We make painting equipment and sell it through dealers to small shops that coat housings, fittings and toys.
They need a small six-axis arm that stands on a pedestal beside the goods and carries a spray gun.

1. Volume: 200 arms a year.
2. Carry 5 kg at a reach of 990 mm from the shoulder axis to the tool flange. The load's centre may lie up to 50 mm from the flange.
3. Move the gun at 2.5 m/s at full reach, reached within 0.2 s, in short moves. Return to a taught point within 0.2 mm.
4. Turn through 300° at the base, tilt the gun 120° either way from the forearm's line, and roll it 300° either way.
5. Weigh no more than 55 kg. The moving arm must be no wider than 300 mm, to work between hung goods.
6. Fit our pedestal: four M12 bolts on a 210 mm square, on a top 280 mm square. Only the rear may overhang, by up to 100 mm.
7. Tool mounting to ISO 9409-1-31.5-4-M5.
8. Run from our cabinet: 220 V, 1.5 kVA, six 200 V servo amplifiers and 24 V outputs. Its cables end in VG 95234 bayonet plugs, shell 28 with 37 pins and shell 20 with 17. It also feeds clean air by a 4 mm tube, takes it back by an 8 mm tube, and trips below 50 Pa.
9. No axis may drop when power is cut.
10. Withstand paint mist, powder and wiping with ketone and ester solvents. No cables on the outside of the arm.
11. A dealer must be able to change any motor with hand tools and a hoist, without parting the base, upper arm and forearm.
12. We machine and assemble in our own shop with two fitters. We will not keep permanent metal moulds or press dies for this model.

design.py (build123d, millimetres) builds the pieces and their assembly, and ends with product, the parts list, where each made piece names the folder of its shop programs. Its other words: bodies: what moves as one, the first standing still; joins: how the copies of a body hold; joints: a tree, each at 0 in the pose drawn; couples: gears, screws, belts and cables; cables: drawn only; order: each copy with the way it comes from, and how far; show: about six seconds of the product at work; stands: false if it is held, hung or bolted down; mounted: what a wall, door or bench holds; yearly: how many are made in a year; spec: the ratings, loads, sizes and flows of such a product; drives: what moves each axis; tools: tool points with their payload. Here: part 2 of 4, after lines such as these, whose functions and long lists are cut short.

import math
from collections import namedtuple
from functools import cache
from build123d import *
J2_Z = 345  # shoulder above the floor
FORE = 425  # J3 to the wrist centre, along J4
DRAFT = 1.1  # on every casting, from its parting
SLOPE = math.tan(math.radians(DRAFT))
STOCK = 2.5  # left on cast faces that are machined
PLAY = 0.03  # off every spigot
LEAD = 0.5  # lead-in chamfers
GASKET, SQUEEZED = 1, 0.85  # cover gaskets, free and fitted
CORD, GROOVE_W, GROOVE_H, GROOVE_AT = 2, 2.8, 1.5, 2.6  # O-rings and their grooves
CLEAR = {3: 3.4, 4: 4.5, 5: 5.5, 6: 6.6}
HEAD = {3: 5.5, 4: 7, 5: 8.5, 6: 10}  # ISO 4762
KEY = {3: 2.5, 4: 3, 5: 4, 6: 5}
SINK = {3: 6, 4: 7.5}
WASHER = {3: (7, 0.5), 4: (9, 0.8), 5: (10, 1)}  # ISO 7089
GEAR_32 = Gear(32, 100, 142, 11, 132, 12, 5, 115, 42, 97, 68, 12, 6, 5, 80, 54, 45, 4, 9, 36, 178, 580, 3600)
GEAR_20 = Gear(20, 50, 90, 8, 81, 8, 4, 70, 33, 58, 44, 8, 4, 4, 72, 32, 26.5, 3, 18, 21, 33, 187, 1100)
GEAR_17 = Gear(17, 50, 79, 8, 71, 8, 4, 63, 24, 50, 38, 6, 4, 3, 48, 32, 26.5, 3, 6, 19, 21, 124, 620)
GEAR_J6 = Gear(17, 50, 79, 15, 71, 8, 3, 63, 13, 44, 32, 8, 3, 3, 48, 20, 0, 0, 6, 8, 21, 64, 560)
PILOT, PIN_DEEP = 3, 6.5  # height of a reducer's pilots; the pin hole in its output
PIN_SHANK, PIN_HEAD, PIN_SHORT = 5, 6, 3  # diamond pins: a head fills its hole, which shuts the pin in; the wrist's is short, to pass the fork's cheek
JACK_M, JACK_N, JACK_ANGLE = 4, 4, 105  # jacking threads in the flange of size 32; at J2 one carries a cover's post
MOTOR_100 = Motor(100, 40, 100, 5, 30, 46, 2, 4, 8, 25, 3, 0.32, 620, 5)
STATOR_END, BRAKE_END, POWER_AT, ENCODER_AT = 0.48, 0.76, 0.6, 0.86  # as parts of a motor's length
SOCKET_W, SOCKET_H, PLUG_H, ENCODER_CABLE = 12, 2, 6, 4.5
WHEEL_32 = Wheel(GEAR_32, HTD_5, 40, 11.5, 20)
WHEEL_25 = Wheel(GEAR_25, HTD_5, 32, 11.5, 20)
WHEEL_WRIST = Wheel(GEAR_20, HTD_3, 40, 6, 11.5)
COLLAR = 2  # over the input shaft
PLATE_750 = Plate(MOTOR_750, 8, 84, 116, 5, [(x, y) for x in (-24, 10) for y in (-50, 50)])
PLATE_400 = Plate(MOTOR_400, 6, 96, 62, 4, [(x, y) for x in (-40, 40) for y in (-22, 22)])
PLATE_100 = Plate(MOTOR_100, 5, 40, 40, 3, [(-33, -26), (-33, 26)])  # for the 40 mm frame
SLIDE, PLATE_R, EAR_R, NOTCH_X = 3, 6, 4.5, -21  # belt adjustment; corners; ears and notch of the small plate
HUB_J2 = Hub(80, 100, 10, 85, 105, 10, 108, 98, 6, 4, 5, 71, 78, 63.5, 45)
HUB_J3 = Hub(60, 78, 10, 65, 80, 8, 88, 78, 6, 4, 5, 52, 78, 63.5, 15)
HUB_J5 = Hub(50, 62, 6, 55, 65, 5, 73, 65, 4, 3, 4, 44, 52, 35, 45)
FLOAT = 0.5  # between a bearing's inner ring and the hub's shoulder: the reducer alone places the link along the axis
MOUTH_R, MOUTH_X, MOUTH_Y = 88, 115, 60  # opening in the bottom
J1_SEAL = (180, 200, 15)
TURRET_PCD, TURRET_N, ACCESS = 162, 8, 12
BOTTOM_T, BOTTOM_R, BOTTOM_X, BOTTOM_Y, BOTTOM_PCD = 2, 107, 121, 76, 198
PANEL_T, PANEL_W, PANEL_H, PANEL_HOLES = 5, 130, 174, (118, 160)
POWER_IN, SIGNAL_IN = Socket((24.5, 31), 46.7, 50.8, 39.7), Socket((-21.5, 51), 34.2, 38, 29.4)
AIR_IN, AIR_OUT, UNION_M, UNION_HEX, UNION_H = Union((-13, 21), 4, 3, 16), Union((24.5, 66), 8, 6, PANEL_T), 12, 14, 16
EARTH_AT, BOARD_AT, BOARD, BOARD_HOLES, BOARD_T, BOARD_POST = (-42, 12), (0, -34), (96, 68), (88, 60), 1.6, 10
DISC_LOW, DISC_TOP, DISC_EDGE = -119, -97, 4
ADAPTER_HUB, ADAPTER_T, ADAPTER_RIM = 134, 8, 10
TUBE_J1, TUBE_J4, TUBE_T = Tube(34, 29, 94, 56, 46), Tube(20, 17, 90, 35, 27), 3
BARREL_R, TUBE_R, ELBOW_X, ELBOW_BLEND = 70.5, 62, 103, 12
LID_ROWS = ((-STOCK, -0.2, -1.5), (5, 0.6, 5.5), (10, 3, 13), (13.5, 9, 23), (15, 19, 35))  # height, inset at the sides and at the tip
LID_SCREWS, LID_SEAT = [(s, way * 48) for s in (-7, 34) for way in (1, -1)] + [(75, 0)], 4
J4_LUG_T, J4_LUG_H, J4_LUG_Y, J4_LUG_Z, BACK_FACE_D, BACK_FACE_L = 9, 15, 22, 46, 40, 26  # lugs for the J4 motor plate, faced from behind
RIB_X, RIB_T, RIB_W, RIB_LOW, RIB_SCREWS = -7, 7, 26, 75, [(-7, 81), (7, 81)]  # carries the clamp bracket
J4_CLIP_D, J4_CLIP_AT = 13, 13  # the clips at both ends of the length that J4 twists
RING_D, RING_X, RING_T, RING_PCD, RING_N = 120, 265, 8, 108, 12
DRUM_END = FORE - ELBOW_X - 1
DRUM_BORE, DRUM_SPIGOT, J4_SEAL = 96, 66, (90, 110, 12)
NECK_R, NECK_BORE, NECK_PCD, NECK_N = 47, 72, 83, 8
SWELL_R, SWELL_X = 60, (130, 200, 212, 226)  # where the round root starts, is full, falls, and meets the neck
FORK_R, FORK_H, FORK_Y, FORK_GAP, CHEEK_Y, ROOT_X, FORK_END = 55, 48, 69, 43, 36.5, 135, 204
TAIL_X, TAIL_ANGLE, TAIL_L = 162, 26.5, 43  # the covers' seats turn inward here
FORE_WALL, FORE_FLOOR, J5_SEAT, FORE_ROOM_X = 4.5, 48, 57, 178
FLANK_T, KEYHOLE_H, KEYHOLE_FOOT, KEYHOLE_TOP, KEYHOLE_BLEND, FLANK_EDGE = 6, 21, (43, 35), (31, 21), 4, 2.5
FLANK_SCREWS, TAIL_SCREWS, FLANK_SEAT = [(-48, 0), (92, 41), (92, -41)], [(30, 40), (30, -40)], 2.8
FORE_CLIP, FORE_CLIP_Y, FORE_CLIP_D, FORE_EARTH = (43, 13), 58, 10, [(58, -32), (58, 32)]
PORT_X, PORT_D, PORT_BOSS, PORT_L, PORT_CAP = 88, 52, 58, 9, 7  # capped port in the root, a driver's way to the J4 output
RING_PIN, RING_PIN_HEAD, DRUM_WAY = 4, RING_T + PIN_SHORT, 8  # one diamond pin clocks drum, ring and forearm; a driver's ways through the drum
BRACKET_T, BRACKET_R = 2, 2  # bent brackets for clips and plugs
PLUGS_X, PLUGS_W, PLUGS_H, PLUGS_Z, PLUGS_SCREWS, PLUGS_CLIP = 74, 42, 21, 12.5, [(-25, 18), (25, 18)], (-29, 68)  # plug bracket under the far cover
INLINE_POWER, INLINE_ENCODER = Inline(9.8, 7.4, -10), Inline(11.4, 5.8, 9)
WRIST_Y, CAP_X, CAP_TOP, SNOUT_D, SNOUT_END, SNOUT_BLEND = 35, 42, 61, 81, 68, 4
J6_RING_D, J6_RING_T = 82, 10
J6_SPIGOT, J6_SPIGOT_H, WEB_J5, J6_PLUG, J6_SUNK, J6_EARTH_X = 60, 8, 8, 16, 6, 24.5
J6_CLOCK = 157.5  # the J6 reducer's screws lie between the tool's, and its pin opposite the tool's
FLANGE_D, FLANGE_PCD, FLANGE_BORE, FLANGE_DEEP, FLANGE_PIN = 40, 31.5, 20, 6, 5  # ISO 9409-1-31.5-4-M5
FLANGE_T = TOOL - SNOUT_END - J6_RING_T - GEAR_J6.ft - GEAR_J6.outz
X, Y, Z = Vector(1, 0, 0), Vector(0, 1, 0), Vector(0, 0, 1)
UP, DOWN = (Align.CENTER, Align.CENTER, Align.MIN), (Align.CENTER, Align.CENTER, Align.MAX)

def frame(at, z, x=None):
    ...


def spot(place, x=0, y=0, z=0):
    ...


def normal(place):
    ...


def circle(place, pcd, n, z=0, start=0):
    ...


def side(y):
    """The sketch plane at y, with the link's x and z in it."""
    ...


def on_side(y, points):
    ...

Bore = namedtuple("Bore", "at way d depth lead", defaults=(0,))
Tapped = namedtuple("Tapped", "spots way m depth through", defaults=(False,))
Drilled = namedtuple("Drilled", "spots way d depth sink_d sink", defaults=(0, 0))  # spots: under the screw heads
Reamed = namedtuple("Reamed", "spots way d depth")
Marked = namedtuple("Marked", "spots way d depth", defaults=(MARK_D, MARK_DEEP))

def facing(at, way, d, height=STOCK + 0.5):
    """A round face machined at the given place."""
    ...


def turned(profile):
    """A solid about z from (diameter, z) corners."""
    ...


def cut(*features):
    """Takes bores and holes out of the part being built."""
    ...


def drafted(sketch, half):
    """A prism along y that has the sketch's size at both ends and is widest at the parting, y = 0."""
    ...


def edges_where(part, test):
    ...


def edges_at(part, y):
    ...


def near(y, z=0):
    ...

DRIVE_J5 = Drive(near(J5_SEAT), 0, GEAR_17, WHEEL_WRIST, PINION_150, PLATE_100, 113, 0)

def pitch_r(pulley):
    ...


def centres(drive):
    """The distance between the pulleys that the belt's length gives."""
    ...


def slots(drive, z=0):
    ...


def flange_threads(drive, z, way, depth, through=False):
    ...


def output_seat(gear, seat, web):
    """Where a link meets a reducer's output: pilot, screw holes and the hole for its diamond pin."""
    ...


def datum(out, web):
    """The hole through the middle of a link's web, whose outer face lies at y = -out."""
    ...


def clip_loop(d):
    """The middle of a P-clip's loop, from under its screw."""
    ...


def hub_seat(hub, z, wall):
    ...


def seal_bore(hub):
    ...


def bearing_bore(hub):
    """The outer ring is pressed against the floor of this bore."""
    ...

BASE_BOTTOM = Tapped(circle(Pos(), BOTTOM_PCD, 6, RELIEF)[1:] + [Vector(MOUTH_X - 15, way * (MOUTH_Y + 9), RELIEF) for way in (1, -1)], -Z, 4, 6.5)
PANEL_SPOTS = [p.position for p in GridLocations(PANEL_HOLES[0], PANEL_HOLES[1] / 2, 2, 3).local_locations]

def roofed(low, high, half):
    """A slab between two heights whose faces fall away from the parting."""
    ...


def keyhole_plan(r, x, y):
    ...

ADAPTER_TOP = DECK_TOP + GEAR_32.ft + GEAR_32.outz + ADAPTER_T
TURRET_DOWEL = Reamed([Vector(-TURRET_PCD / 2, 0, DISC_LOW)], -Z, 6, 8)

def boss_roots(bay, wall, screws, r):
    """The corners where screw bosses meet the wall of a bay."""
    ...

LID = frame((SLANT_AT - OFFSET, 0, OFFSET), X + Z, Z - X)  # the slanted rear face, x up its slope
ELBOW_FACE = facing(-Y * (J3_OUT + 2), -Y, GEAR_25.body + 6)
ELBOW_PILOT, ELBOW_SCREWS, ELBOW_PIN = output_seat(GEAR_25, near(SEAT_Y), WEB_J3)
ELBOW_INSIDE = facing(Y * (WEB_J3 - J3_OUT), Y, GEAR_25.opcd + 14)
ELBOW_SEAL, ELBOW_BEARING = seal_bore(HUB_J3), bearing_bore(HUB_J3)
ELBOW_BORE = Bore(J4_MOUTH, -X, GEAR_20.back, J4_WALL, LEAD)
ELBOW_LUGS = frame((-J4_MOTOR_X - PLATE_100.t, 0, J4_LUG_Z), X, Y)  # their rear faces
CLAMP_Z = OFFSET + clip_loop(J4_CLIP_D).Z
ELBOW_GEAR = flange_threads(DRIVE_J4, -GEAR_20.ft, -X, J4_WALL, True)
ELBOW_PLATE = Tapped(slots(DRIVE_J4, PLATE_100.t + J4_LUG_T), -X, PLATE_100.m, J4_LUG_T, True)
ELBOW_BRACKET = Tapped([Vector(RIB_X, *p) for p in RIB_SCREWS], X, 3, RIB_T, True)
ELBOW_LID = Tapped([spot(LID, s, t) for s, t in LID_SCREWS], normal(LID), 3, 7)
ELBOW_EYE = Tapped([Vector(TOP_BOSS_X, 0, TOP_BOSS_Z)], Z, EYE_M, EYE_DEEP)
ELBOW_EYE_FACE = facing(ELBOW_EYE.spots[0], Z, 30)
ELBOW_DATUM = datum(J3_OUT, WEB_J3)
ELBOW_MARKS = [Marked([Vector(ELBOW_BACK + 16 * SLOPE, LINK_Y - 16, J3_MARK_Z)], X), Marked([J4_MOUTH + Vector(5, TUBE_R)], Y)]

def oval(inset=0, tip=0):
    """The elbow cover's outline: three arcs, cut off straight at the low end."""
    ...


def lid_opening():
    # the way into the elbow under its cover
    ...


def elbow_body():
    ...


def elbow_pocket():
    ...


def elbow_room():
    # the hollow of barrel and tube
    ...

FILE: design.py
def make_elbow():
    with BuildPart() as elbow:
        add(elbow_body())
        add([elbow_room(), elbow_pocket()], mode=Mode.SUBTRACT)
        split(bisect_by=Plane.YZ.offset(-ELBOW_X))  # J4 face
        split(bisect_by=Plane(LID), keep=Keep.BOTTOM)  # cover face
        with BuildSketch(Plane(ELBOW_LUGS)):
            SlotCenterToCenter(BACK_FACE_L, BACK_FACE_D)
        extrude(amount=STOCK + 0.5, mode=Mode.SUBTRACT)
        cut(ELBOW_FACE, ELBOW_PILOT, ELBOW_PIN, ELBOW_SEAL, ELBOW_BEARING, ELBOW_INSIDE, ELBOW_SCREWS, ELBOW_BORE, ELBOW_GEAR, ELBOW_PLATE, ELBOW_BRACKET, ELBOW_LID)
        cut(ELBOW_EYE_FACE, ELBOW_EYE, ELBOW_DATUM, *ELBOW_MARKS)
    return elbow.part


LID_HOLES = Drilled([Vector(s, t, LID_SEAT) for s, t in LID_SCREWS], Z, CLEAR[3], LID_SEAT, SINK[3], 11)


def lid_room():
    # the hollow under the elbow cover
    with BuildPart() as hollow:
        loft([Pos(0, 0, h) * oval(a, b) for h, a, b in ((-STOCK, 4.5, 7), (4, 5.5, 11), (8.5, 9, 20), (11, 20, 35))])
        with Locations(*[(s, t, -STOCK) for s, t in LID_SCREWS]):
            Cone(8, 9.5, 16, align=UP, mode=Mode.SUBTRACT)
    return hollow.part


def lid_body():
    with BuildPart() as lid:
        loft([Pos(0, 0, h) * oval(a, b) for h, a, b in LID_ROWS])
    return lid.part


def make_elbow_cover():
    with BuildPart() as lid:
        add(lid_body())
        add(lid_room(), mode=Mode.SUBTRACT)
        split(bisect_by=Plane.XY)  # seat
        cut(LID_HOLES)
    return lid.part


def make_elbow_gasket():
    # seals the elbow cover
    with BuildPart() as gasket:
        with BuildSketch():
            add(oval(0.5, 1))
            add(lid_opening(), mode=Mode.SUBTRACT)
            with Locations(*LID_SCREWS):
                Circle(CLEAR[3] / 2, mode=Mode.SUBTRACT)
        extrude(amount=GASKET)
    return gasket.part


# ================================================================ forearm
def flank(way):
    """A cover's seat on the forearm, z outward."""
    return frame((0, way * FORK_Y, 0), way * Y, X)


TAIL = Pos(TAIL_X, 0, 0) * Rot(0, TAIL_ANGLE, 0)  # the slanted part of that seat
FORE_J5_FACE = facing(-Y * J5_SEAT, -Y, GEAR_17.od + 3)
FORE_J5_BORE = Bore(-Y * J5_SEAT, -Y, GEAR_17.body, J5_SEAT - CHEEK_Y, LEAD)
FORE_J5_GEAR = flange_threads(DRIVE_J5, 0, -Y, 9.5)
FORE_PLATE = Tapped(slots(DRIVE_J5), -Y, PLATE_100.m, 7.5)
FORE_PADS = [facing(p, -Y, 14) for p in FORE_PLATE.spots]
FORE_HUB = hub_seat(HUB_J5, 0, HUB_J5.seat - CHEEK_Y)
PLUG_SEAT = frame((PLUGS_X, FORE_CLIP_Y, 0), Y, Z)
FORE_LOOM = Tapped(on_side(FORE_CLIP_Y, [FORE_CLIP, *FORE_EARTH]) + [spot(PLUG_SEAT, *p) for p in PLUGS_SCREWS], Y, 4, 8.5)
FORE_LOOM_PADS = [facing(p, Y, 14) for p in FORE_LOOM.spots]
FORE_COVER = {way: Tapped([spot(flank(way), *p) for p in FLANK_SCREWS], way * Y, 3, 7.5) for way in (-1, 1)}
FORE_TAIL = {way: Tapped([spot(flank(way) * TAIL, *p) for p in TAIL_SCREWS], normal(flank(way) * TAIL), 3, 7.5) for way in (-1, 1)}
NECK = frame(X * RING_X, X, Z)
FORE_NECK_BORE = Bore(X * RING_X, X, NECK_BORE, 5, LEAD)
FORE_NECK = Tapped(circle(NECK, NECK_PCD, NECK_N, start=180 / NECK_N), X, 4, 9.5)
FORE_DOWEL = Reamed([spot(NECK, -NECK_PCD / 2)], X, RING_PIN, PIN_SHORT + 0.5)
FORE_PORT = Bore(X * PORT_X, -X, PORT_D, PORT_L + 4)
FORE_MARK = Marked([Vector(0, FORK_GAP + 3, -FORK_R)], -Z)


def keyhole(r, half, end, corner=8):
    """A round end at the wrist with a straight shank toward the elbow."""
    with BuildSketch() as outline:
        Circle(r)
        Rectangle(end, 2 * half, align=(Align.MIN, Align.CENTER))
        fillet(outline.vertices().filter_by(lambda v: 0 < v.X < end - 1 and abs(v.Y) > 1), 75 - r)
        fillet(outline.vertices().group_by(Axis.X)[-1], corner)
    return outline.sketch


def over_seat(height, length=TAIL_L + 1):
    """All that lies more than height above a cover's seat, in the seat's frame."""
    shift = height * math.tan(math.radians(TAIL_ANGLE / 2))
    end, top = spot(TAIL, length, 0, height), spot(TAIL, length, 0, 60)
    with BuildPart() as room:
        with BuildSketch(Plane.XZ):
            Polygon((-80, height), (TAIL_X + shift, height), (end.X, end.Z), (top.X, top.Z), (top.X, 60), (-80, 60), align=None)
        extrude(amount=80, both=True)
    return room.part


def swell(inset, neck_end):
    start, full, fall, foot = SWELL_X
    with BuildPart() as root:
        with BuildSketch():
            with BuildLine():
                Polyline((foot - inset / 2, NECK_R - inset), (neck_end, NECK_R - inset), (neck_end, 0), (start, 0), (start, FORK_H - 3 - inset))
                Spline((start, FORK_H - 3 - inset), (full, SWELL_R - inset), tangents=((1, 0.15), (1, 0)))
                Line((full, SWELL_R - inset), (fall - inset / 2, SWELL_R - inset))
                RadiusArc((fall - inset / 2, SWELL_R - inset), (foot - inset / 2, NECK_R - inset), 16)
            make_face()
        revolve(axis=Axis.X)
    return root.part


@cache
def fore_body():
    with BuildPart() as body:
        add(drafted(keyhole(FORK_R - 0.4, FORK_H - 0.4, FORK_END), FORK_Y + STOCK))
        add(swell(0, RING_X + 10))
        for way in (-1, 1):
            add(flank(way) * over_seat(STOCK, TAIL_L - STOCK), mode=Mode.SUBTRACT)
        for way in (-1, 1):
            split(bisect_by=Plane((RING_X + STOCK, way * NECK_R, 0), z_dir=(1, way * SLOPE, 0)), keep=Keep.BOTTOM)
    return body.part


def port_boss():
    # the wall round the port in the root
    with BuildPart() as boss:
        with Locations(frame(X * PORT_X, X)):
            Cylinder(PORT_BOSS / 2, PORT_L, align=UP)
    return boss.part


@cache
def fore_gap():
    """The room between the fork's arms."""
    with BuildPart() as room:
        with BuildSketch(Plane.XZ):
            with Locations((ROOT_X - 3, 0)):
                Rectangle(ROOT_X + FORK_R + 17, 2 * FORK_R + 40, align=(Align.MAX, Align.CENTER))
            with Locations((ROOT_X, 0)):
                Circle(FORK_H, mode=Mode.SUBTRACT)
        extrude(amount=FORK_GAP, both=True)
        for way in (-1, 1):  # cheeks
            with Locations(frame(way * Y * CHEEK_Y, way * Y)):
                Cone(FORK_R - 1.5, FORK_R + 1.5, FORK_GAP - CHEEK_Y, align=UP, mode=Mode.SUBTRACT)
        add(port_boss(), mode=Mode.SUBTRACT)
        with Locations(frame(X * PORT_X, X)):  # the port is cored, with a lead-in
            add(turned([(0, -3), (PORT_BOSS, -3), (PORT_BOSS, 0), (PORT_D + 2, 0), (PORT_D - 2 * STOCK, 3.5), (PORT_D - 2 * STOCK, PORT_L), (0, PORT_L)]))
    return room.part


def fore_bay():
    # the opening under a forearm cover
    plain = keyhole(FORK_R - FORE_WALL, FORK_H - FORE_WALL, FORE_ROOM_X)
    with BuildSketch() as bay:
        add(plain)
        with Locations(*FLANK_SCREWS):
            Circle(6, mode=Mode.SUBTRACT)
        fillet(boss_roots(bay, plain.wire(), FLANK_SCREWS, 6), 3)
    return bay.sketch


@cache
def fore_room():
    # the bays under the covers, and the hollow of root and neck
    with BuildPart() as root:
        add(swell(FORE_WALL + 0.5, RING_X - 16))
        for way in (-1, 1):
            add(flank(way) * over_seat(-7, 70), mode=Mode.SUBTRACT)
        with Locations(*[frame(p, f.way) for f in FORE_TAIL.values() for p in f.spots]):
            Cylinder(6, 13, align=DOWN, mode=Mode.SUBTRACT)
        with Locations(frame(X * FORE_ROOM_X, X)):
            Cylinder(NECK_BORE / 2 - STOCK, RING_X - FORE_ROOM_X + 15, align=UP)
    with BuildPart() as room:
        for way in (-1, 1):
            extrude(side(way * FORE_FLOOR) * fore_bay(), amount=FORK_Y - FORE_FLOOR + 15, dir=way * Y)
        with BuildSketch(Plane.XZ):
            with Locations((ROOT_X, 0)):
                Circle(FORK_H - FORE_WALL - 0.5)
                Rectangle(FORE_ROOM_X - ROOT_X - 2, 2 * (FORK_H - FORE_WALL - 0.5), align=(Align.MIN, Align.CENTER))
        extrude(amount=FORE_FLOOR, both=True)
        add(root.part)
        add(port_boss(), mode=Mode.SUBTRACT)
        bosses = [(FORE_J5_FACE, GEAR_17.od / 2 + 0.5), (FORE_HUB[0], HUB_J5.flange / 2 + 1)] + [(pad, 5.5) for pad in FORE_PADS + FORE_LOOM_PADS]
        for face, r in bosses:
            with Locations(frame(face.at + face.way * (STOCK - face.depth), face.way)):
                Cylinder(r, abs(face.at.Y) - FORK_GAP - 1, align=DOWN, mode=Mode.SUBTRACT)
        for bore in (FORE_J5_BORE, FORE_HUB[1]):
            with Locations(frame(bore.at + bore.way * 5, bore.way)):
                Cylinder(bore.d / 2 - STOCK, bore.depth + 5, align=DOWN)
    return room.part


def make_forearm():
    with BuildPart() as fore:
        add(fore_body())
        add(fore_gap(), mode=Mode.SUBTRACT)
        add(fore_room(), mode=Mode.SUBTRACT)
        add([flank(way) * over_seat(0) for way in (-1, 1)], mode=Mode.SUBTRACT)  # cover seats
        split(bisect_by=Plane.YZ.offset(RING_X), keep=Keep.BOTTOM)  # end of the neck
        cut(FORE_J5_FACE, FORE_J5_BORE, FORE_J5_GEAR, *FORE_PADS, FORE_PLATE, *FORE_HUB, *FORE_LOOM_PADS, FORE_LOOM)
        cut(*FORE_COVER.values(), *FORE_TAIL.values(), FORE_NECK_BORE, FORE_NECK, FORE_DOWEL, FORE_PORT, FORE_MARK)
    return fore.part


# ---------------------------------------------------------------- forearm covers, in the seat's frame
FLANK_HOLES = Drilled([Vector(u, v, SQUEEZED + FLANK_SEAT) for u, v in FLANK_SCREWS], Z, CLEAR[3], FLANK_SEAT, SINK[3], 4)
TAIL_HOLES = Drilled([spot(TAIL, u, v, SQUEEZED + FLANK_SEAT) for u, v in TAIL_SCREWS], normal(TAIL), CLEAR[3], FLANK_SEAT, SINK[3], 4)
FLANK_LOW, FLANK_END = -28, spot(TAIL, TAIL_L - 2, 0, FLANK_T / 2).X


@cache
def flank_body():
    top = SQUEEZED + FLANK_T
    with BuildPart() as body:
        extrude(Pos(0, 0, FLANK_LOW) * keyhole(FORK_R + 0.2, FORK_H + 0.2, FLANK_END + 0.5, 7), amount=top - FLANK_LOW, taper=DRAFT)
        split(bisect_by=Plane(TAIL * Pos(0, 0, top)), keep=Keep.BOTTOM)
        rim = edges_where(body, lambda p: min(abs(p.Z - top), abs(Plane(TAIL).to_local_coords(p).Z - top)) < 0.01)
        fillet([e for e in rim if abs(e.center().Y) > 1 or not 0 < e.center().X < TAIL_X + 10], FLANK_EDGE)
        with BuildPart() as raised:
            loft([Pos(0, 0, top - 1) * keyhole(KEYHOLE_FOOT[0] + 0.8, KEYHOLE_FOOT[1] + 0.9, TAIL_X + 20), Pos(0, 0, SQUEEZED + KEYHOLE_H) * keyhole(*KEYHOLE_TOP, TAIL_X + 20)], ruled=True)
            fillet(raised.faces().sort_by(Axis.Z)[-1].edges(), KEYHOLE_BLEND)
            extrude(Pos(0, 0, top) * keyhole(FORK_R - 5, FORK_H - 5, TAIL_X + 30), amount=2, dir=-Z)
            fillet(raised.faces().filter_by(Plane.XY).sort_by(Axis.Z)[-2].inner_wires().edges(), KEYHOLE_BLEND)
            split(bisect_by=Plane(TAIL * Pos(0, 0, top)), keep=Keep.BOTTOM)
    return body.part


@cache
def flank_room():
    # room for belt and cables under the raised keyhole
    with BuildPart() as room:
        (r0, half0), (r1, half1) = KEYHOLE_FOOT, KEYHOLE_TOP
        rows = ((-10, r0 - 1, half0 - 2), (3, r0 - 2, half0 - 3), (KEYHOLE_H - 3, r1 - 2, half1 - 2))
        loft([Pos(0, 0, z) * keyhole(r, half, TAIL_X + 10) for z, r, half in rows], ruled=True)
        split(bisect_by=Plane(TAIL * Pos(0, 0, 3)), keep=Keep.BOTTOM)
    return room.part


def make_forearm_cover():
    with BuildPart() as cover:
        add(flank_body())
        add(flank_room(), mode=Mode.SUBTRACT)
        add(over_seat(SQUEEZED, 70), mode=Mode.INTERSECT)  # seat
        cut(FLANK_HOLES, TAIL_HOLES)
    return cover.part


GASKET_BEND = 1.2  # inner radius, where the gasket lies round the seat's edge
GASKET_SHIFT = GASKET_BEND * math.tan(math.radians(TAIL_ANGLE / 2))
GASKET_ARC = math.radians(TAIL_ANGLE) * (GASKET_BEND + GASKET / 2)


def fore_gasket_flat():
    # the forearm gasket as it is cut
    with BuildSketch() as flat:
        add(keyhole(FORK_R - 1, FORK_H - 1, TAIL_X + TAIL_L - 3, 7))
        add(fore_bay(), mode=Mode.SUBTRACT)
        with Locations(*FLANK_SCREWS, *[(TAIL_X + u + GASKET_ARC - 2 * GASKET_SHIFT, v) for u, v in TAIL_SCREWS]):
            Circle(CLEAR[3] / 2, mode=Mode.SUBTRACT)
    return flat.sketch


def make_forearm_gasket():
    start = TAIL_X - GASKET_SHIFT
    with BuildPart() as sheet:
        extrude(fore_gasket_flat(), amount=GASKET, dir=Z)
    with BuildPart() as gasket:
        add(split(sheet.part, Plane.YZ.offset(start), Keep.BOTTOM, mode=Mode.PRIVATE))
        revolve(gasket.faces().filter_by(Axis.X).group_by(Axis.X)[-1], Axis((start, 0, -GASKET_BEND), Y), TAIL_ANGLE)
        add(TAIL * Pos(GASKET_SHIFT - start - GASKET_ARC, 0, 0) * split(sheet.part, Plane.YZ.offset(start + GASKET_ARC), mode=Mode.PRIVATE))
    return gasket.part


# ================================================================ wrist
J5_OUT = J5_SEAT - GEAR_17.outz
SNOUT = frame(-Z * SNOUT_END, -Z, X)  # z toward the tool
J6_SEAT = SNOUT * Pos(0, 0, J6_RING_T + GEAR_J6.ft)
J6_TURN = Rot(0, 0, J6_CLOCK)
WRIST_PILOT, WRIST_SCREWS, WRIST_PIN = output_seat(GEAR_17, near(J5_SEAT), WEB_J5)
WRIST_INSIDE = facing(Y * (WEB_J5 - J5_OUT), Y, GEAR_17.opcd + 12)
WRIST_SEAL, WRIST_BEARING = seal_bore(HUB_J5), bearing_bore(HUB_J5)
WRIST_WAY = Bore(Y * (WRIST_Y - HUB_J5.seal - HUB_J5.b), Y, HUB_J5.od - 4, 3)
WRIST_DATUM = datum(J5_OUT, WEB_J5)
WRIST_MARK = Marked([Vector(FORK_R, WRIST_Y - 4, 0)], X)
WRIST_BORE = Bore(-Z * SNOUT_END, -Z, J6_SPIGOT, 28, 1)
WRIST_GEAR = Tapped(circle(SNOUT * J6_TURN, GEAR_J6.pcd, GEAR_J6.n), -Z, GEAR_J6.m, 7.5)


@cache
def wrist_body():
    with BuildSketch() as outline:
        Circle(FORK_R - 0.3)
        Rectangle(2 * CAP_X - 0.6, CAP_TOP - 0.3, align=(Align.CENTER, Align.MIN))
        fillet(outline.vertices().filter_by(lambda v: v.Y > 10), 2)
    with BuildPart() as snout:
        with Locations(SNOUT * Pos(0, 0, STOCK + 2)):
            Cylinder(SNOUT_D / 2, 45, align=DOWN)
        with Locations(frame((0, 0, 0), Y, Z)):
            Cylinder(FORK_R - 0.4, 2 * FORK_R)
        fillet(snout.edges().filter_by(GeomType.BSPLINE), SNOUT_BLEND)
        add(roofed(-SNOUT_END - STOCK, -10, SNOUT_D / 2 + 1), mode=Mode.INTERSECT)
        for way in (-1, 1):  # clear of the fork's cheeks
            with Locations(frame(way * Y * (WRIST_Y + 1), way * Y)):
                Cone(FORK_R + 1, FORK_R + 4, 7, align=UP, mode=Mode.SUBTRACT)
    with BuildPart() as body:
        add(drafted(outline.sketch, WRIST_Y + STOCK))
        add(snout.part)
    return body.part


@cache
def wrist_room():
    # room for the J6 motor
    low = J5_OUT - WEB_J5 + 3  # near wall
    with BuildSketch() as outline:
        Circle(FORK_R - 5)
        Rectangle(2 * (CAP_X - 5), CAP_TOP - 5, align=(Align.CENTER, Align.MIN))
    with BuildPart() as room:
        extrude(side(-low) * outline.sketch, amount=2 * low + 1, dir=Y)
        fillet(edges_at(room, low) + edges_at(room, low + 1), 2)
        with Locations(frame(Y * (WEB_J5 + STOCK - J5_OUT), -Y)):
            Cylinder(GEAR_17.opcd / 2 + 5, 10, align=UP, mode=Mode.SUBTRACT)
        with Locations(frame(WRIST_WAY.at - Y * 2, Y)):
            Cylinder(HUB_J5.seal_od / 2 + 4, 10, align=UP, mode=Mode.SUBTRACT)
        with Locations(frame(Y * 20, Y)):
            Cylinder(WRIST_WAY.d / 2 - STOCK + 0.5, WRIST_Y - 6, align=UP)
        with Locations(SNOUT * Pos(0, 0, 14)):
            Cylinder(J6_SPIGOT / 2 - STOCK + 0.3, 46, align=DOWN)
    return room.part


def make_wrist():
    with BuildPart() as wrist:
        add(wrist_body())
        add(wrist_room(), mode=Mode.SUBTRACT)
        for way in (-1, 1):  # side faces
            cut(facing(way * Y * WRIST_Y, way * Y, 2 * FORK_R + 4, 8))
            with Locations((0, way * (WRIST_Y + 4), CAP_TOP / 2 + 5)):
                Box(2 * CAP_X + 10, 8, CAP_TOP, mode=Mode.SUBTRACT)
        split(bisect_by=Plane(SNOUT), keep=Keep.BOTTOM)
        cut(WRIST_PILOT, WRIST_PIN, WRIST_SEAL, WRIST_BEARING, WRIST_WAY, WRIST_INSIDE, WRIST_SCREWS, WRIST_DATUM, WRIST_BORE, WRIST_GEAR, WRIST_MARK)
    return wrist.part


# ================================================================ turned and milled pieces
def pilot(d, low, high):
    """Corners of a spigot from its root up to its chamfered end."""
    way = math.copysign(LEAD, high - low)
    return [(d - PLAY, low), (d - PLAY, high - way), (d - PLAY - 2 * LEAD, high)]


def mouth(d, face, floor):
    """Corners of a bore from its chamfered mouth down to its floor."""
    return [(d + 2 * LEAD, face), (d, face + math.copysign(LEAD, floor - face)), (d, floor)]


def ring_groove(d, z):
    with Locations((0, 0, z)):
        Cylinder(d / 2 + 1, GROOVE_W, align=UP, mode=Mode.SUBTRACT)
        Cylinder(d / 2 - GROOVE_H, GROOVE_W, align=UP)


def output_holes(gear, web):
    """Screw and pin holes of a turned piece that lies on a reducer's output at z = 0."""
    return output_seat(gear, Pos(0, 0, -gear.outz), web)[1:]


def tube_threads(tube, z, depth):
    return Tapped(circle(Pos(), tube.pcd, 3, z), Z, 3, depth, True)


# ---------------------------------------------------------------- J1 adapter, z = 0 on the reducer's output
ADAPTER_SEAT = J2_Z + DISC_LOW - ADAPTER_TOP + ADAPTER_T
ADAPTER_LOW = ADAPTER_SEAT - ADAPTER_RIM
ADAPTER_OUTSIDE = [(J1_SEAL[0] - 2, ADAPTER_LOW), (J1_SEAL[0], ADAPTER_LOW + 2), (J1_SEAL[0], ADAPTER_SEAT), *pilot(ADAPTER_HUB - 3 * PLAY, ADAPTER_SEAT, ADAPTER_T)]
ADAPTER_INSIDE = [(GEAR_32.body + 6, ADAPTER_LOW), (GEAR_32.body + 6, -2), *mouth(GEAR_32.outd, -2, 0), (TUBE_J1.od, 0), *mouth(TUBE_J1.od, ADAPTER_T, 0)[1::-1]]
ADAPTER_SCREWS, ADAPTER_PIN = output_holes(GEAR_32, ADAPTER_T)
ADAPTER_BOLTS = Drilled(circle(Pos(), TURRET_PCD, TURRET_N, ADAPTER_LOW, 180 / TURRET_N), -Z, CLEAR[6], ADAPTER_RIM)
ADAPTER_DOWEL = Reamed([Vector(-TURRET_PCD / 2, 0, ADAPTER_SEAT)], Z, TURRET_DOWEL.d, 6)
ADAPTER_TUBE = tube_threads(TUBE_J1, ADAPTER_T, ADAPTER_T)


def make_j1_adapter():
    with BuildPart() as adapter:
        add(turned(ADAPTER_OUTSIDE + ADAPTER_INSIDE[::-1]))
        cut(ADAPTER_SCREWS, ADAPTER_PIN, ADAPTER_BOLTS, ADAPTER_DOWEL, ADAPTER_TUBE)
    return adapter.part


# ---------------------------------------------------------------- J4 drum and ring, z = 0 on the reducer's output for the drum and on the drum's face for the ring, z toward the wrist
J4_OUT = FORE - ELBOW_X - GEAR_20.ft - GEAR_20.outz
DRUM_FACE, DRUM_LOW = J4_OUT - RING_X - RING_T, J4_OUT - DRUM_END
DRUM_WEB = DRUM_FACE + PILOT
DRUM_OUTSIDE = [(RING_D - 1, DRUM_LOW), (RING_D, DRUM_LOW + 0.5), (RING_D, DRUM_FACE - 0.3), (RING_D - 0.6, DRUM_FACE), *pilot(DRUM_SPIGOT, DRUM_FACE, DRUM_WEB)]
DRUM_INSIDE = [*mouth(J4_SEAL[1], DRUM_LOW, DRUM_LOW + J4_SEAL[2]), (DRUM_BORE, DRUM_LOW + J4_SEAL[2]), (DRUM_BORE, -2),
               *mouth(GEAR_20.outd, -2, 0), (TUBE_J4.od, 0), *mouth(TUBE_J4.od, DRUM_WEB, 0)[1::-1]]
DRUM_SCREWS, DRUM_PIN = output_holes(GEAR_20, DRUM_WEB)
DRUM_RING = Tapped(circle(Pos(), RING_PCD, RING_N, DRUM_FACE), Z, 3, 7.5)
DRUM_TUBE = tube_threads(TUBE_J4, DRUM_WEB, DRUM_WEB)
DRUM_WAYS = Drilled(circle(Pos(), NECK_PCD, NECK_N, DRUM_FACE, 180 / NECK_N), Z, DRUM_WAY, DRUM_FACE + 2)
DRUM_DOWEL = Reamed([Vector(NECK_PCD / 2, 0, DRUM_FACE)], Z, RING_PIN, PIN_SHANK)
DRUM_MARK = Marked([Vector(0, -RING_D / 2, DRUM_LOW + J4_SEAL[2] + 4)], -Y)
RING_OUTSIDE = [(RING_D - 0.6, 0), (RING_D, 0.3), (RING_D, RING_T - 0.5), (RING_D - 1, RING_T), *pilot(NECK_BORE, RING_T, RING_T + PILOT)]
RING_INSIDE = mouth(DRUM_SPIGOT, 0, RING_T + PILOT)
RING_SCREWS = Drilled(circle(Pos(), RING_PCD, RING_N, RING_T - 3.5), Z, CLEAR[3], RING_T - 3.5, SINK[3], 3.5)
RING_NECK = Drilled(circle(Pos(), NECK_PCD, NECK_N, 4.2, 180 / NECK_N), -Z, CLEAR[4], RING_T - 4.2, SINK[4], 4.2)
RING_DOWEL = Reamed([Vector(NECK_PCD / 2, 0, RING_T)], Z, RING_PIN, RING_T + 1)


def make_j4_drum():
    with BuildPart() as drum:
        add(turned(DRUM_OUTSIDE + DRUM_INSIDE[::-1]))
        cut(DRUM_SCREWS, DRUM_PIN, DRUM_RING, DRUM_TUBE, DRUM_WAYS, DRUM_DOWEL, DRUM_MARK)
    return drum.part


def make_j4_ring():
    with BuildPart() as ring:
        add(turned(RING_OUTSIDE + RING_INSIDE[::-1]))
        cut(RING_SCREWS, RING_NECK, RING_DOWEL)
    return ring.part


# ---------------------------------------------------------------- hubs, z = 0 under the flange
def hub_step(hub):
    """Where the bearing begins on the hub."""
    return hub.seat - hub.face + hub.seal


def hub_profile(hub):
    step, end = hub_step(hub) - FLOAT, hub_step(hub) + hub.b + LEAD
    outside = [(hub.flange - 1, -hub.t), (hub.flange, 0.5 - hub.t), (hub.flange, 0), (hub.track - PLAY, 0), (hub.track - PLAY, step - 1.5), (hub.track - 1, step),
               (hub.d - PLAY, step), (hub.d - PLAY, end - LEAD), (hub.d - 2 * LEAD, end)]
    return outside, [(hub.bore + 3, -hub.t), (hub.bore, 1.5 - hub.t), (hub.bore, end - 1), (hub.bore + 2, end)]


def hub_holes(hub):
    return Drilled(circle(Pos(), hub.pcd, hub.n, -hub.t, hub.start), -Z, CLEAR[hub.m], hub.t)


def support_hub(hub):
    outside, inside = hub_profile(hub)
    with BuildPart() as sleeve:
        add(turned(outside + inside[::-1]))
        ring_groove(hub.track, GROOVE_AT)
        Cylinder(hub.bore / 2, 60, mode=Mode.SUBTRACT)
        cut(hub_holes(hub))
    return sleeve.part


def make_j2_hub():
    return support_hub(HUB_J2)


def make_j3_hub():
    return support_hub(HUB_J3)


def make_j5_hub():
    return support_hub(HUB_J5)


# ---------------------------------------------------------------- cable tubes, z = 0 under the flange
def tube_profile(tube):
    outside = [(tube.od - 1.1, -tube.length), (tube.od - 0.1, 0.5 - tube.length), (tube.od - 0.1, 0), (tube.flange, 0), (tube.flange, TUBE_T)]
    return outside, [(tube.bore + 1, -tube.length), (tube.bore, 0.5 - tube.length), (tube.bore, TUBE_T - 1.5), (tube.bore + 3, TUBE_T)]


def tube_holes(tube):
    return Drilled(circle(Pos(), tube.pcd, 3, TUBE_T), Z, CLEAR[3], TUBE_T)


def cable_tube(tube):
    outside, inside = tube_profile(tube)
    with BuildPart() as liner:
        add(turned(outside + inside[::-1]))
        cut(tube_holes(tube))
    return liner.part


def make_j1_cable_tube():
    return cable_tube(TUBE_J1)


def make_j4_cable_tube():
    return cable_tube(TUBE_J4)


# ---------------------------------------------------------------- reducer pulleys, z = 0 on the input shaft's end
def tip_r(pulley):
    return pitch_r(pulley) - pulley.belt.land


def pulley_section(pulley):
    """The section of HTD pulley bar: round grooves that flare into rounded tips."""
    groove = pulley.belt.groove
    with BuildSketch() as section:
        Circle(tip_r(pulley))
        with PolarLocations(tip_r(pulley) - groove.high + groove.r, pulley.teeth):
            Circle(groove.r, mode=Mode.SUBTRACT)
        fillet(section.vertices().filter_by(lambda v: Vector(v).length > tip_r(pulley) - 0.01), groove.blend)
    return section.sketch


def wheel_bore(wheel):
    gear = wheel.gear
    return [*mouth(gear.ind, -COLLAR, 0), (gear.bore, 0), (gear.bore, wheel.top - LEAD), (gear.bore + 2 * LEAD, wheel.top)]


def wheel_holes(wheel):
    return Drilled(circle(Pos(), wheel.gear.ipcd, 6, wheel.top), Z, CLEAR[wheel.gear.im], wheel.top)


def reducer_pulley(wheel):
    # wider than its belt, which the flanges of the motor's pulley guide
    with BuildPart() as pulley:
        extrude(Pos(0, 0, -COLLAR) * pulley_section(wheel), amount=COLLAR + wheel.top)
        add(turned([(0, -COLLAR), *wheel_bore(wheel), (0, wheel.top)]), mode=Mode.SUBTRACT)
        cut(wheel_holes(wheel))
    return pulley.part

def make_pulley_32():
    return reducer_pulley(WHEEL_32)


def make_pulley_25():
    return reducer_pulley(WHEEL_25)


def make_wrist_pulley():
    return reducer_pulley(WHEEL_WRIST)


# ---------------------------------------------------------------- motor plates, z = 0 on the motor's face
def motor_spots(motor, z=0):
    return circle(Pos(), motor.pcd, motor.holes, z, 45)


def plate_outline(plate):
    with BuildSketch() as outline:
        if plate is PLATE_100:
            (x, y), half = plate.slots[1], plate.width / 2
            ear = [(half, half), (-10, half), (x + 3, y + EAR_R), (x - EAR_R - SLIDE / 2, y + EAR_R), (x - EAR_R - SLIDE / 2, y - EAR_R - 3), (NOTCH_X, y - 14)]
            Polygon(*[(u, -v) for u, v in ear[::-1]], *ear, align=None)
            fillet(outline.vertices().filter_by(lambda v: v.X > 0), 3)
            fillet(outline.vertices().filter_by(lambda v: v.X < 0), EAR_R)
        else:
            RectangleRounded(plate.length, plate.width, PLATE_R)
    return outline.sketch


def plate_features(plate):
    return Bore(Vector(0, 0, 0), -Z, plate.motor.pilot, plate.t, LEAD), Tapped(circle(Pos(), plate.motor.pcd, 4, start=45), -Z, plate.motor.m, plate.t, True)


def motor_plate(plate):
    with BuildPart() as mount:
        with BuildSketch():
            add(plate_outline(plate))
            with Locations(*plate.slots):
                SlotCenterToCenter(SLIDE, CLEAR[plate.m], mode=Mode.SUBTRACT)
        extrude(amount=plate.t, dir=Z)
        cut(*plate_features(plate))
    return mount.part


def make_motor_plate_750():
    return motor_plate(PLATE_750)


def make_motor_plate_400():
    return motor_plate(PLATE_400)


def make_motor_plate_100():
    return motor_plate(PLATE_100)


# ---------------------------------------------------------------- J6 ring, z = 0 on the wrist's snout, z toward the tool
J6_WAY = 24
J6_OUTSIDE = [*pilot(J6_SPIGOT, 0, -J6_SPIGOT_H)[::-1], (J6_RING_D - 0.6, 0), (J6_RING_D, 0.3), (J6_RING_D, J6_RING_T - 0.5), (J6_RING_D - 1, J6_RING_T)]
J6_INSIDE = [*mouth(MOTOR_100.pilot, -J6_SPIGOT_H, PILOT + 0.5 - J6_SPIGOT_H), (J6_WAY, PILOT + 0.5 - J6_SPIGOT_H), (J6_WAY, J6_RING_T - PILOT - 0.5),
             *mouth(GEAR_J6.back, J6_RING_T, J6_RING_T - PILOT - 0.5)[::-1]]
J6_RING_HOLES = Drilled(circle(J6_TURN, GEAR_J6.pcd, GEAR_J6.n, J6_RING_T), Z, CLEAR[GEAR_J6.m], J6_RING_T)
J6_RING_MOTOR = Tapped(motor_spots(MOTOR_100, -J6_SPIGOT_H), -Z, MOTOR_100.m, 8.5)
J6_RING_EARTH = Tapped([Vector(J6_EARTH_X, 0, -J6_SPIGOT_H)], -Z, 4, 8.5)
J6_RING_MARK = Marked([Vector(J6_RING_D / 2, 0, J6_RING_T / 2)], X)  # its mate is the tool's dowel hole


def make_j6_ring():
    with BuildPart() as ring:
        add(turned(J6_OUTSIDE + J6_INSIDE[::-1]))
        ring_groove(J6_SPIGOT, -GROOVE_AT - GROOVE_W)
        add(turned([(0, -J6_SPIGOT_H), *J6_INSIDE, (0, J6_RING_T)]), mode=Mode.SUBTRACT)
        cut(J6_RING_HOLES, J6_RING_MOTOR, J6_RING_EARTH, J6_RING_MARK)
    return ring.part


# ---------------------------------------------------------------- tool flange, ISO 9409-1-31.5-4-M5, z = 0 on the reducer's output
FLANGE_OUTSIDE = [*pilot(J6_PLUG, 0, -2)[::-1], (FLANGE_D - PLAY, 0), *pilot(FLANGE_D, 0, FLANGE_T)[1:]]
FLANGE_INSIDE = mouth(FLANGE_BORE, FLANGE_T, FLANGE_T - FLANGE_DEEP)
FLANGE_THREADS = Tapped(circle(Pos(), FLANGE_PCD, 4, FLANGE_T, 45), Z, 5, FLANGE_T, True)
FLANGE_DOWEL = Reamed(circle(Pos(), FLANGE_PCD, 1, FLANGE_T), Z, FLANGE_PIN, 5.5)
FLANGE_SCREWS = Drilled(circle(J6_TURN, GEAR_J6.opcd, GEAR_J6.on, FLANGE_T - 4), Z, CLEAR[GEAR_J6.om], FLANGE_T - 4, SINK[GEAR_J6.om], 4)
FLANGE_CLOCK = Reamed(circle(J6_TURN, GEAR_J6.opcd, 1, 0, 180 / GEAR_J6.on), -Z, GEAR_J6.pin, PIN_SHANK)


def make_tool_flange():
    with BuildPart() as flange:
        add(turned([(0, -2), *FLANGE_OUTSIDE, *FLANGE_INSIDE, (0, FLANGE_T - FLANGE_DEEP)]))
        cut(FLANGE_THREADS, FLANGE_DOWEL, FLANGE_SCREWS, FLANGE_CLOCK)
    return flange.part


# ================================================================ sheet pieces and board
def grid(at, dx, dy, z=0):
    return [Vector(at[0] + a * dx / 2, at[1] + b * dy / 2, z) for a in (-1, 1) for b in (-1, 1)]


def make_bottom_plate():
    with BuildPart() as plate:
        with BuildSketch():
            add(keyhole_plan(BOTTOM_R, BOTTOM_X, BOTTOM_Y))
            with Locations(*[(p.X, p.Y) for p in BASE_BOTTOM.spots]):
                Circle(CLEAR[4] / 2, mode=Mode.SUBTRACT)
        extrude(amount=BOTTOM_T)
    return plate.part


def make_bottom_gasket():
    with BuildPart() as gasket:
        with BuildSketch():
            add(keyhole_plan(BOTTOM_R, BOTTOM_X, BOTTOM_Y))
            add(keyhole_plan(MOUTH_R, MOUTH_X, MOUTH_Y), mode=Mode.SUBTRACT)
            with Locations(*[(p.X, p.Y) for p in BASE_BOTTOM.spots]):
                Circle(CLEAR[4] / 2, mode=Mode.SUBTRACT)
        extrude(amount=GASKET)
    return gasket.part


PANEL_SCREWS = Drilled([p + Z * PANEL_T for p in PANEL_SPOTS], Z, CLEAR[4], PANEL_T)
PANEL_SOCKETS = Tapped([p for s in (POWER_IN, SIGNAL_IN) for p in grid(s.at, s.holes, s.holes, PANEL_T)], Z, 4, PANEL_T, True)
PANEL_POSTS = Tapped(grid(BOARD_AT, *BOARD_HOLES, PANEL_T), Z, 3, PANEL_T, True)
PANEL_AIR = Tapped([Vector(*union.at, PANEL_T) for union in (AIR_IN, AIR_OUT)], Z, UNION_M, PANEL_T, True)
PANEL_EARTH = Tapped([Vector(*EARTH_AT, PANEL_T)], Z, 4, PANEL_T, True)


def panel_flat():
    with BuildSketch() as flat:
        RectangleRounded(PANEL_W, PANEL_H, 7)
        for socket in (POWER_IN, SIGNAL_IN):
            with Locations(socket.at):
                Circle(socket.shell / 2 + 0.25, mode=Mode.SUBTRACT)
    return flat.sketch


def make_connector_plate():
    with BuildPart() as plate:
        extrude(panel_flat(), amount=PANEL_T)
        cut(PANEL_SCREWS, PANEL_SOCKETS, PANEL_POSTS, PANEL_AIR, PANEL_EARTH)
    return plate.part


LUG_T, LUG_L, LOCK_T = 0.8, 16, 0.5  # an earth wire's ring terminal, and its lock washer


def make_connector_gasket():
    # seals the plate on the base, and both connectors' flanges on the plate
    with BuildPart() as gasket:
        with BuildSketch():
            add(panel_flat())
            with Locations(*PANEL_SPOTS, *[(p.X, p.Y) for p in PANEL_SOCKETS.spots]):
                Circle(CLEAR[4] / 2, mode=Mode.SUBTRACT)
            with Locations(AIR_IN.at, AIR_OUT.at):
                Circle(UNION_M / 2 + 0.5, mode=Mode.SUBTRACT)
            with Locations(BOARD_AT):
                RectangleRounded(BOARD[0] + 4, BOARD[1] + 4, 6, mode=Mode.SUBTRACT)
            with Locations((EARTH_AT[0] + LUG_L / 2, EARTH_AT[1])):
                SlotCenterToCenter(LUG_L, 12, mode=Mode.SUBTRACT)
        extrude(amount=GASKET)
    return gasket.part


BEND_AT = BRACKET_R + BRACKET_T  # where both legs of a bracket run straight


def bracket_leg(corners, holes, d):
    """A leg's outline from the bend, y = BEND_AT, round to the bend again."""
    with BuildSketch() as leg:
        Polygon(*corners, align=None)
        fillet(leg.vertices().filter_by(lambda v: v.Y > BEND_AT + 0.1), 3)
        for hole in holes:
            with Locations(hole):
                Circle(d / 2, mode=Mode.SUBTRACT)
    return leg.sketch


def bent_bracket(foot, upright):
    """The foot lies on z = 0 and the upright's back on y = 0."""
    with BuildPart() as bracket:
        extrude(foot, amount=BRACKET_T, dir=Z)
        revolve(bracket.faces().sort_by(Axis.Y)[0], Axis((0, BEND_AT, BEND_AT), -X), 90)
        extrude(Plane.XZ * upright, amount=BRACKET_T, dir=Y)
    return bracket.part


def inline_window(inline):
    return inline.w + 3.2, inline.h + 0.4


PLUGS_FACE = frame(Y * BRACKET_T + Z * PLUGS_Z, Y, -X)
PLUGS_THREAD = Tapped([Vector(*PLUGS_CLIP, BRACKET_T)], Z, 4, BRACKET_T, True)
CLAMP_THREAD = Tapped([Vector(clip_loop(J4_CLIP_D).X, 0, J4_CLIP_AT)], -Y, 4, BRACKET_T, True)
CLAMP_SCREWS = [(y, z - CLAMP_Z) for y, z in RIB_SCREWS]


def plug_bracket_legs():
    half, (u, v), (x, y) = PLUGS_W / 2, PLUGS_SCREWS[1], PLUGS_CLIP
    foot = [(half, BEND_AT), (half, v - 11), (u + 6, v - 5), (u + 6, v + 6), (x + 21, v + 22), (x + 21, y + 7), (x - 6, y + 7), (x - 6, v + 16), (-u - 6, v - 5), (-half, v - 11), (-half, BEND_AT)]
    with BuildSketch() as upright:
        add(bracket_leg([(half, BEND_AT), (half, PLUGS_H), (-half, PLUGS_H), (-half, BEND_AT)], [], 0))
        for inline in (INLINE_POWER, INLINE_ENCODER):
            with Locations((inline.at, PLUGS_Z)):
                RectangleRounded(*inline_window(inline), 0.5, mode=Mode.SUBTRACT)
    return bracket_leg(foot, PLUGS_SCREWS, CLEAR[4]), upright.sketch


def make_plug_bracket():
    # holds the forearm's end of the length that J4 twists, and the two sockets of the J6 motor
    with BuildPart() as bracket:
        add(bent_bracket(*plug_bracket_legs()))
        cut(PLUGS_THREAD)
    return bracket.part


def clamp_bracket_legs():
    half, wide, top = RIB_W / 2 - 1, CLAMP_THREAD.spots[0].X - 6, CLAMP_SCREWS[0][1] + 5
    foot = [(half, BEND_AT), (half, top), (-half, top), (wide, BEND_AT + 6), (wide, BEND_AT)]
    upright = [(half, BEND_AT), (half, J4_CLIP_AT + 6), (wide, J4_CLIP_AT + 6), (wide, BEND_AT)]
    return bracket_leg(foot, CLAMP_SCREWS, CLEAR[3]), bracket_leg(upright, [], 0)


def make_clamp_bracket():
    # holds the loom in the elbow, on the J4 axis; it comes out with the loom, to free the J4 motor
    with BuildPart() as bracket:
        add(bent_bracket(*clamp_bracket_legs()))
        cut(CLAMP_THREAD)
    return bracket.part


BOARD_PLUGS = [(-35 + 14 * k, 2) for k in range(6)]  # one for each encoder
BOARD_INLET, BOARD_CELL, BOARD_R = (-8, 24), (0, -20), 3


def make_encoder_board():
    with BuildPart() as board:
        with BuildSketch():
            RectangleRounded(*BOARD, BOARD_R)
            with GridLocations(*BOARD_HOLES, 2, 2):
                Circle(1.6, mode=Mode.SUBTRACT)
            with Locations(*[(BOARD_CELL[0] + way * 23.24, BOARD_CELL[1] - way * 6) for way in (-1, 1)]):  # Keystone 2460 holder
                Circle(1.32, mode=Mode.SUBTRACT)
        extrude(amount=BOARD_T)
    return board.part


# ================================================================ bought units, by their outlines and mounting faces
def gear_housing(gear):
    """Circular spline, bearing's outer ring and input cover; the flange's seat is z = 0."""
    shaft, top, sunk = gear.bore + 7, gear.outz - (0.3 if gear is GEAR_J6 else PILOT), J6_SUNK * (gear is GEAR_J6)
    room = max(shaft, gear.ind) + 0.6
    with BuildPart() as housing:
        add(turned([(room, -gear.ft - PILOT), *pilot(gear.back, -gear.ft, -gear.ft - PILOT)[::-1], (gear.od - 0.6, -gear.ft), (gear.od, 0.3 - gear.ft), (gear.od, -0.3), (gear.od - 0.6, 0),
                    *pilot(gear.body, 0, top), (gear.outd + 0.6, top), (gear.outd + 0.6, gear.outz / 2 - 0.3), (shaft + 0.6, gear.outz / 2 - 0.3), (shaft + 0.6, -gear.ft / 2), (room, -gear.ft / 2)]))
        cut(Drilled(circle(Pos(), gear.pcd, gear.n, -sunk), Z, CLEAR[gear.m], gear.ft, SINK[3], sunk))
        if gear is GEAR_32:
            cut(Drilled(circle(Pos(), gear.pcd, JACK_N, start=JACK_ANGLE), Z, JACK_M, gear.ft))
    return housing.part


def output_spots(gear):
    return circle(Pos(), gear.opcd, gear.on, gear.outz)


def output_depth(gear):
    return min(2 * gear.om, gear.outz / 2)


def gear_output(gear):
    """Flexspline and bearing's inner ring."""
    bore = J6_PLUG if gear is GEAR_J6 else gear.bore + 7.6
    with BuildPart() as output:
        add(turned([(bore, gear.outz / 2), *pilot(gear.outd, gear.outz / 2, gear.outz), (bore, gear.outz)]))
        cut(Drilled(output_spots(gear), Z, gear.om, output_depth(gear)))
        cut(Drilled(circle(Pos(), gear.opcd, 1, gear.outz, 180 / gear.on), Z, gear.pin, PIN_DEEP))
    return output.part


J6_SHAFT_END = MOTOR_100.reach - J6_SPIGOT_H - J6_RING_T - GEAR_J6.ft


def gear_input(gear):
    """Wave generator on its shaft."""
    low, step, shaft = -gear.ft - gear.inz, -gear.ft / 2 - 0.3, gear.bore + 7
    with BuildPart() as wave:
        if gear is GEAR_J6:
            add(turned([(gear.bore, low), (gear.ind, low), (gear.ind, step), (shaft, step), (shaft, gear.outz / 2 + 1), (SINK[3] + 1, gear.outz / 2 + 1),
                        (SINK[3] + 1, J6_SHAFT_END + 4), (CLEAR[3], J6_SHAFT_END + 4), (CLEAR[3], J6_SHAFT_END), (gear.bore, J6_SHAFT_END)]))
            add(keyway(MOTOR_100, low, J6_SHAFT_END), mode=Mode.SUBTRACT)
        else:
            add(turned([(gear.bore, low), *pilot(gear.ind, step, low)[::-1], (shaft, step), (shaft, gear.outz - 1), (gear.bore, gear.outz - 1)]))
            cut(Drilled(circle(Pos(), gear.ipcd, 6, low), -Z, gear.im, 2 * gear.im + 0.5))
    return wave.part


def keyway(motor, low, high, play=0.2):
    with BuildPart() as key:
        with Locations((0, 0, low)):
            Box(motor.shaft / 2 + 0.4 * motor.key + play, motor.key + play / 10, high - low, align=(Align.MIN, Align.CENTER, Align.MIN))
    return key.part


def motor_section(motor, low, high, socket=None):
    """A length of a servo motor's square case, with the corners relieved for its screws and a socket toward -x."""
    with BuildPart() as case:
        with BuildSketch(Plane.XY.offset(low)):
            RectangleRounded(motor.w, motor.w, motor.w / 10)
            with PolarLocations(motor.pcd / 2 + 6, 4, 45):
                SlotCenterToCenter(12, HEAD[motor.m] + 1.5, mode=Mode.SUBTRACT)
        extrude(amount=high - low)
        if socket:
            with Locations((-motor.w / 2, 0, -socket * motor.length)):
                Box(2 * SOCKET_H, SOCKET_W, SOCKET_W)
    return case.part


def motor_stator(motor):
    """The face is z = 0, the shaft points to +z."""
    low = -STATOR_END * motor.length
    with BuildPart() as stator:
        add(motor_section(motor, low, -motor.flange))
        with BuildSketch():
            RectangleRounded(motor.w, motor.w, motor.w / 10)
        extrude(amount=-motor.flange)
        add(turned([(0, 0), *pilot(motor.pilot, 0, PILOT - 0.5), (0, PILOT - 0.5)]))
        cut(Bore(Z * low, -Z, 0.55 * motor.w + 0.6, -low - motor.flange), Bore(Z * PILOT, Z, motor.shaft + 0.2, 20))
        cut(Drilled(motor_spots(motor), Z, CLEAR[motor.m], motor.flange))
    return stator.part


def motor_brake(motor):
    with BuildPart() as brake:
        add(motor_section(motor, -BRAKE_END * motor.length, -STATOR_END * motor.length, POWER_AT))
        Cylinder(motor.shaft / 2 + 0.1, 2 * motor.length, mode=Mode.SUBTRACT)
    return brake.part


def motor_encoder(motor):
    with BuildPart() as encoder:
        add(motor_section(motor, -motor.length, -BRAKE_END * motor.length, ENCODER_AT))
        Cylinder(motor.shaft / 2 + 0.1, 2 * ENCODER_AT * motor.length, mode=Mode.SUBTRACT)
    return encoder.part


def motor_rotor(motor):
    core, low, end = 0.55 * motor.w, 0.3 - STATOR_END * motor.length, 0.3 - ENCODER_AT * motor.length
    with BuildPart() as rotor:
        add(turned([(0, end), (motor.shaft, end), (motor.shaft, low), (core, low), (core, -motor.flange - 0.3), *pilot(motor.shaft, -motor.flange - 0.3, motor.reach), (0, motor.reach)]))
        add(keyway(motor, 0.4 * motor.reach, motor.reach - 1, 0))
        cut(Bore(Z * motor.reach, Z, 3, 8))
    return rotor.part


def plug_spot(motor, at):
    return Vector(-motor.w / 2 - SOCKET_H - PLUG_H / 2, 0, -at * motor.length)


def motor_plug(motor, at):
    with BuildPart() as plug:
        with Locations(plug_spot(motor, at)):
            Box(PLUG_H, SOCKET_W + 2, SOCKET_W + 2)
        chamfer(plug.faces().sort_by(Axis.X)[0].edges(), 1)
    return plug.part


def pinion_length(pinion):
    return pinion.belt.hub + 2 * pinion.belt.rim + pinion.belt.w + 2


def motor_pulley(pinion):
    """The hub's end is z = 0; the keyway lies toward +x, the set screw toward +y."""
    belt, shaft, top = pinion.belt, pinion.motor.shaft, pinion_length(pinion)
    od, low, high = 2 * tip_r(pinion), belt.hub + belt.rim, top - belt.rim
    flange = round(od + 5)
    with BuildPart() as pulley:
        add(turned([*mouth(shaft, 0, top)[::-1], (pinion.hub_d, 0), (pinion.hub_d, belt.hub), (flange, belt.hub), (flange, top)]))
        with BuildSketch(Plane.XY.offset(low)):
            Circle(flange)
            add(pulley_section(pinion), mode=Mode.SUBTRACT)
        extrude(amount=high - low, mode=Mode.SUBTRACT)
        add(keyway(pinion.motor, 0, top), mode=Mode.SUBTRACT)
        cut(Bore(Vector(0, pinion.hub_d / 2, belt.hub / 2), Y, pinion.m, pinion.hub_d / 2))
    return pulley.part


def belt_lean(drive):
    return math.asin((pitch_r(drive.wheel) - pitch_r(drive.pinion)) / centres(drive))


def timing_belt(drive):
    """The reducer's pulley is at the origin, the motor's on +x."""
    belt, r1, r2, c, a = drive.wheel.belt, pitch_r(drive.wheel), pitch_r(drive.pinion), centres(drive), belt_lean(drive)
    run, wrap = c * math.cos(a), r2 * (math.pi - 2 * a)

    def along(s, h):
        if s < run:
            return (r1 + h) * math.sin(a) + s * math.cos(a), (r1 + h) * math.cos(a) - s * math.sin(a)
        if s < run + wrap:
            t = math.pi / 2 - a - (s - run) / r2
            return c + (r2 + h) * math.cos(t), (r2 + h) * math.sin(t)
        if s < 2 * run + wrap:
            x, y = along(2 * run + wrap - s, h)
            return x, -y
        t = a - math.pi / 2 - (s - 2 * run - wrap) / r1
        return (r1 + h) * math.cos(t), (r1 + h) * math.sin(t)

    high, r, blend = belt.tooth
    foot, crown = Vector(math.sqrt((r + blend) ** 2 - (high - r - blend) ** 2), blend), Vector(0, high - r)
    flank = (crown - foot).normalized()
    half = [foot + flank * blend, foot + (flank - Y).normalized() * blend, foot - Y * blend]
    tooth = [(-p.X, p.Y) for p in half[::-1]] + [(0, high)] + [(p.X, p.Y) for p in half]
    teeth = [[along((k + 0.5) * belt.pitch + u, -belt.land - h) for u, h in tooth] for k in range(drive.teeth)]
    inside = [Edge.make_three_point_arc(*t[k:k + 3]) for t in teeth for k in (0, 2, 4)] + [Edge.make_line(t[-1], u[0]) for t, u in zip(teeth, teeth[1:] + teeth[:1])]
    first, second = along(0, belt.back), along(run, belt.back)
    with BuildPart() as loop:
        with BuildSketch():
            with BuildLine():
                Line(first, second)
                ThreePointArc(second, (c + r2 + belt.back, 0), (second[0], -second[1]))
                Line((second[0], -second[1]), (first[0], -first[1]))
                ThreePointArc((first[0], -first[1]), (-r1 - belt.back, 0), first)
            make_face()
            add(Face(Wire(inside)), mode=Mode.SUBTRACT)
        extrude(amount=belt.w / 2, both=True)
    return loop.part


def bearing_ring(hub, outer):
    """One ring of a sealed thin-section ball bearing; the outer one carries the seals and the row of balls."""
    step = (hub.od - hub.d) * 0.3
    low, high = (hub.od - step, hub.od) if outer else (hub.d, hub.d + step)
    with BuildPart() as ring:
        add(turned([(low + 0.6, 0), (high - 0.6, 0), (high, 0.3), (high, hub.b - 0.3), (high - 0.6, hub.b), (low + 0.6, hub.b), (low, hub.b - 0.3), (low, 0.3)]))
        if outer:
            add(turned([(hub.d + step + 0.1, 0.5), (low + 0.1, 0.5), (low + 0.1, hub.b - 0.5), (hub.d + step + 0.1, hub.b - 0.5)]))
        with Locations((0, 0, hub.b / 2)):
            Torus((hub.od + hub.d) / 4, (hub.od - hub.d) / 8 + (0 if outer else PLAY), mode=Mode.ADD if outer else Mode.SUBTRACT)
    return ring.part


def lip_seal(d, od, b):
    return turned([(d + 2, 0), (od, 0), (od, b), (od - 2.6, b), (od - 2.6, 1.5), (d + 4, 1.5), (d + 3, 0.9 * b), (d + 1, 0.9 * b), (d - 0.4, 0.75 * b)])


def make_sealing_cap():
    return turned([(0, 0), (PORT_D, 0), (PORT_D, PORT_CAP - 1), (PORT_D - 1, PORT_CAP), (PORT_D - 4, PORT_CAP), (PORT_D - 4, 2), (0, 2)])


def air_union(union):
    """The hexagon seals on z = 0; the inlet's stud takes a tube too."""
    with BuildPart() as fitting:
        with BuildSketch():
            RegularPolygon(UNION_HEX / 2, 6, major_radius=False)
        extrude(amount=UNION_H / 2)
        Cylinder(union.tube / 2 + 2.5, UNION_H, align=UP)
        Cylinder(UNION_M / 2, union.stud, align=DOWN)
        cut(Bore(Z * UNION_H, Z, union.tube, UNION_H - 3), Bore(Z * UNION_H, Z, union.bore, UNION_H + union.stud))
    return fitting.part


def o_ring(track):
    with BuildPart() as ring:
        Torus(track / 2 - GROOVE_H + CORD / 2, CORD / 2)
    return ring.part


def hex_socket(m, top, depth):
    with BuildSketch(Plane.XY.offset(top)) as socket:
        RegularPolygon(m / 2, 6, major_radius=False)
    extrude(socket.sketch, amount=-depth, mode=Mode.SUBTRACT)


@cache
def screw(standard, m, length):
    """The head, or its captive washer, bears on z = 0; a set screw's top lies there."""
    tip = [(m, 0.12 * m - length), (0.76 * m, -length), (0, -length)]
    with BuildPart() as fastener:
        if standard == "ISO4762":
            add(turned([(0, m), (0.9 * HEAD[m], m), (HEAD[m], 0.9 * m), (HEAD[m], 0), (m, 0), *tip]))
            hex_socket(KEY[m], m, 0.55 * m)
        elif standard == "SEMS":
            d, t = WASHER[m]
            add(Pos(0, 0, t) * screw("ISO4762", m, length))
            Cylinder(d / 2, t, align=UP)
        elif standard == "ISO7380":
            add(turned([(0, 0.55 * m), (0.8 * m, 0.55 * m), (1.5 * m, 0.35 * m), (1.9 * m, 0.09 * m), (1.9 * m, 0), (m, 0), *tip]))
            hex_socket(KEY[m] - 0.5, 0.55 * m, 0.33 * m)
        else:
            add(turned([(0, 0), (m, 0), *tip]))
            hex_socket(m / 2, 0, 0.4 * m)
    return fastener.part
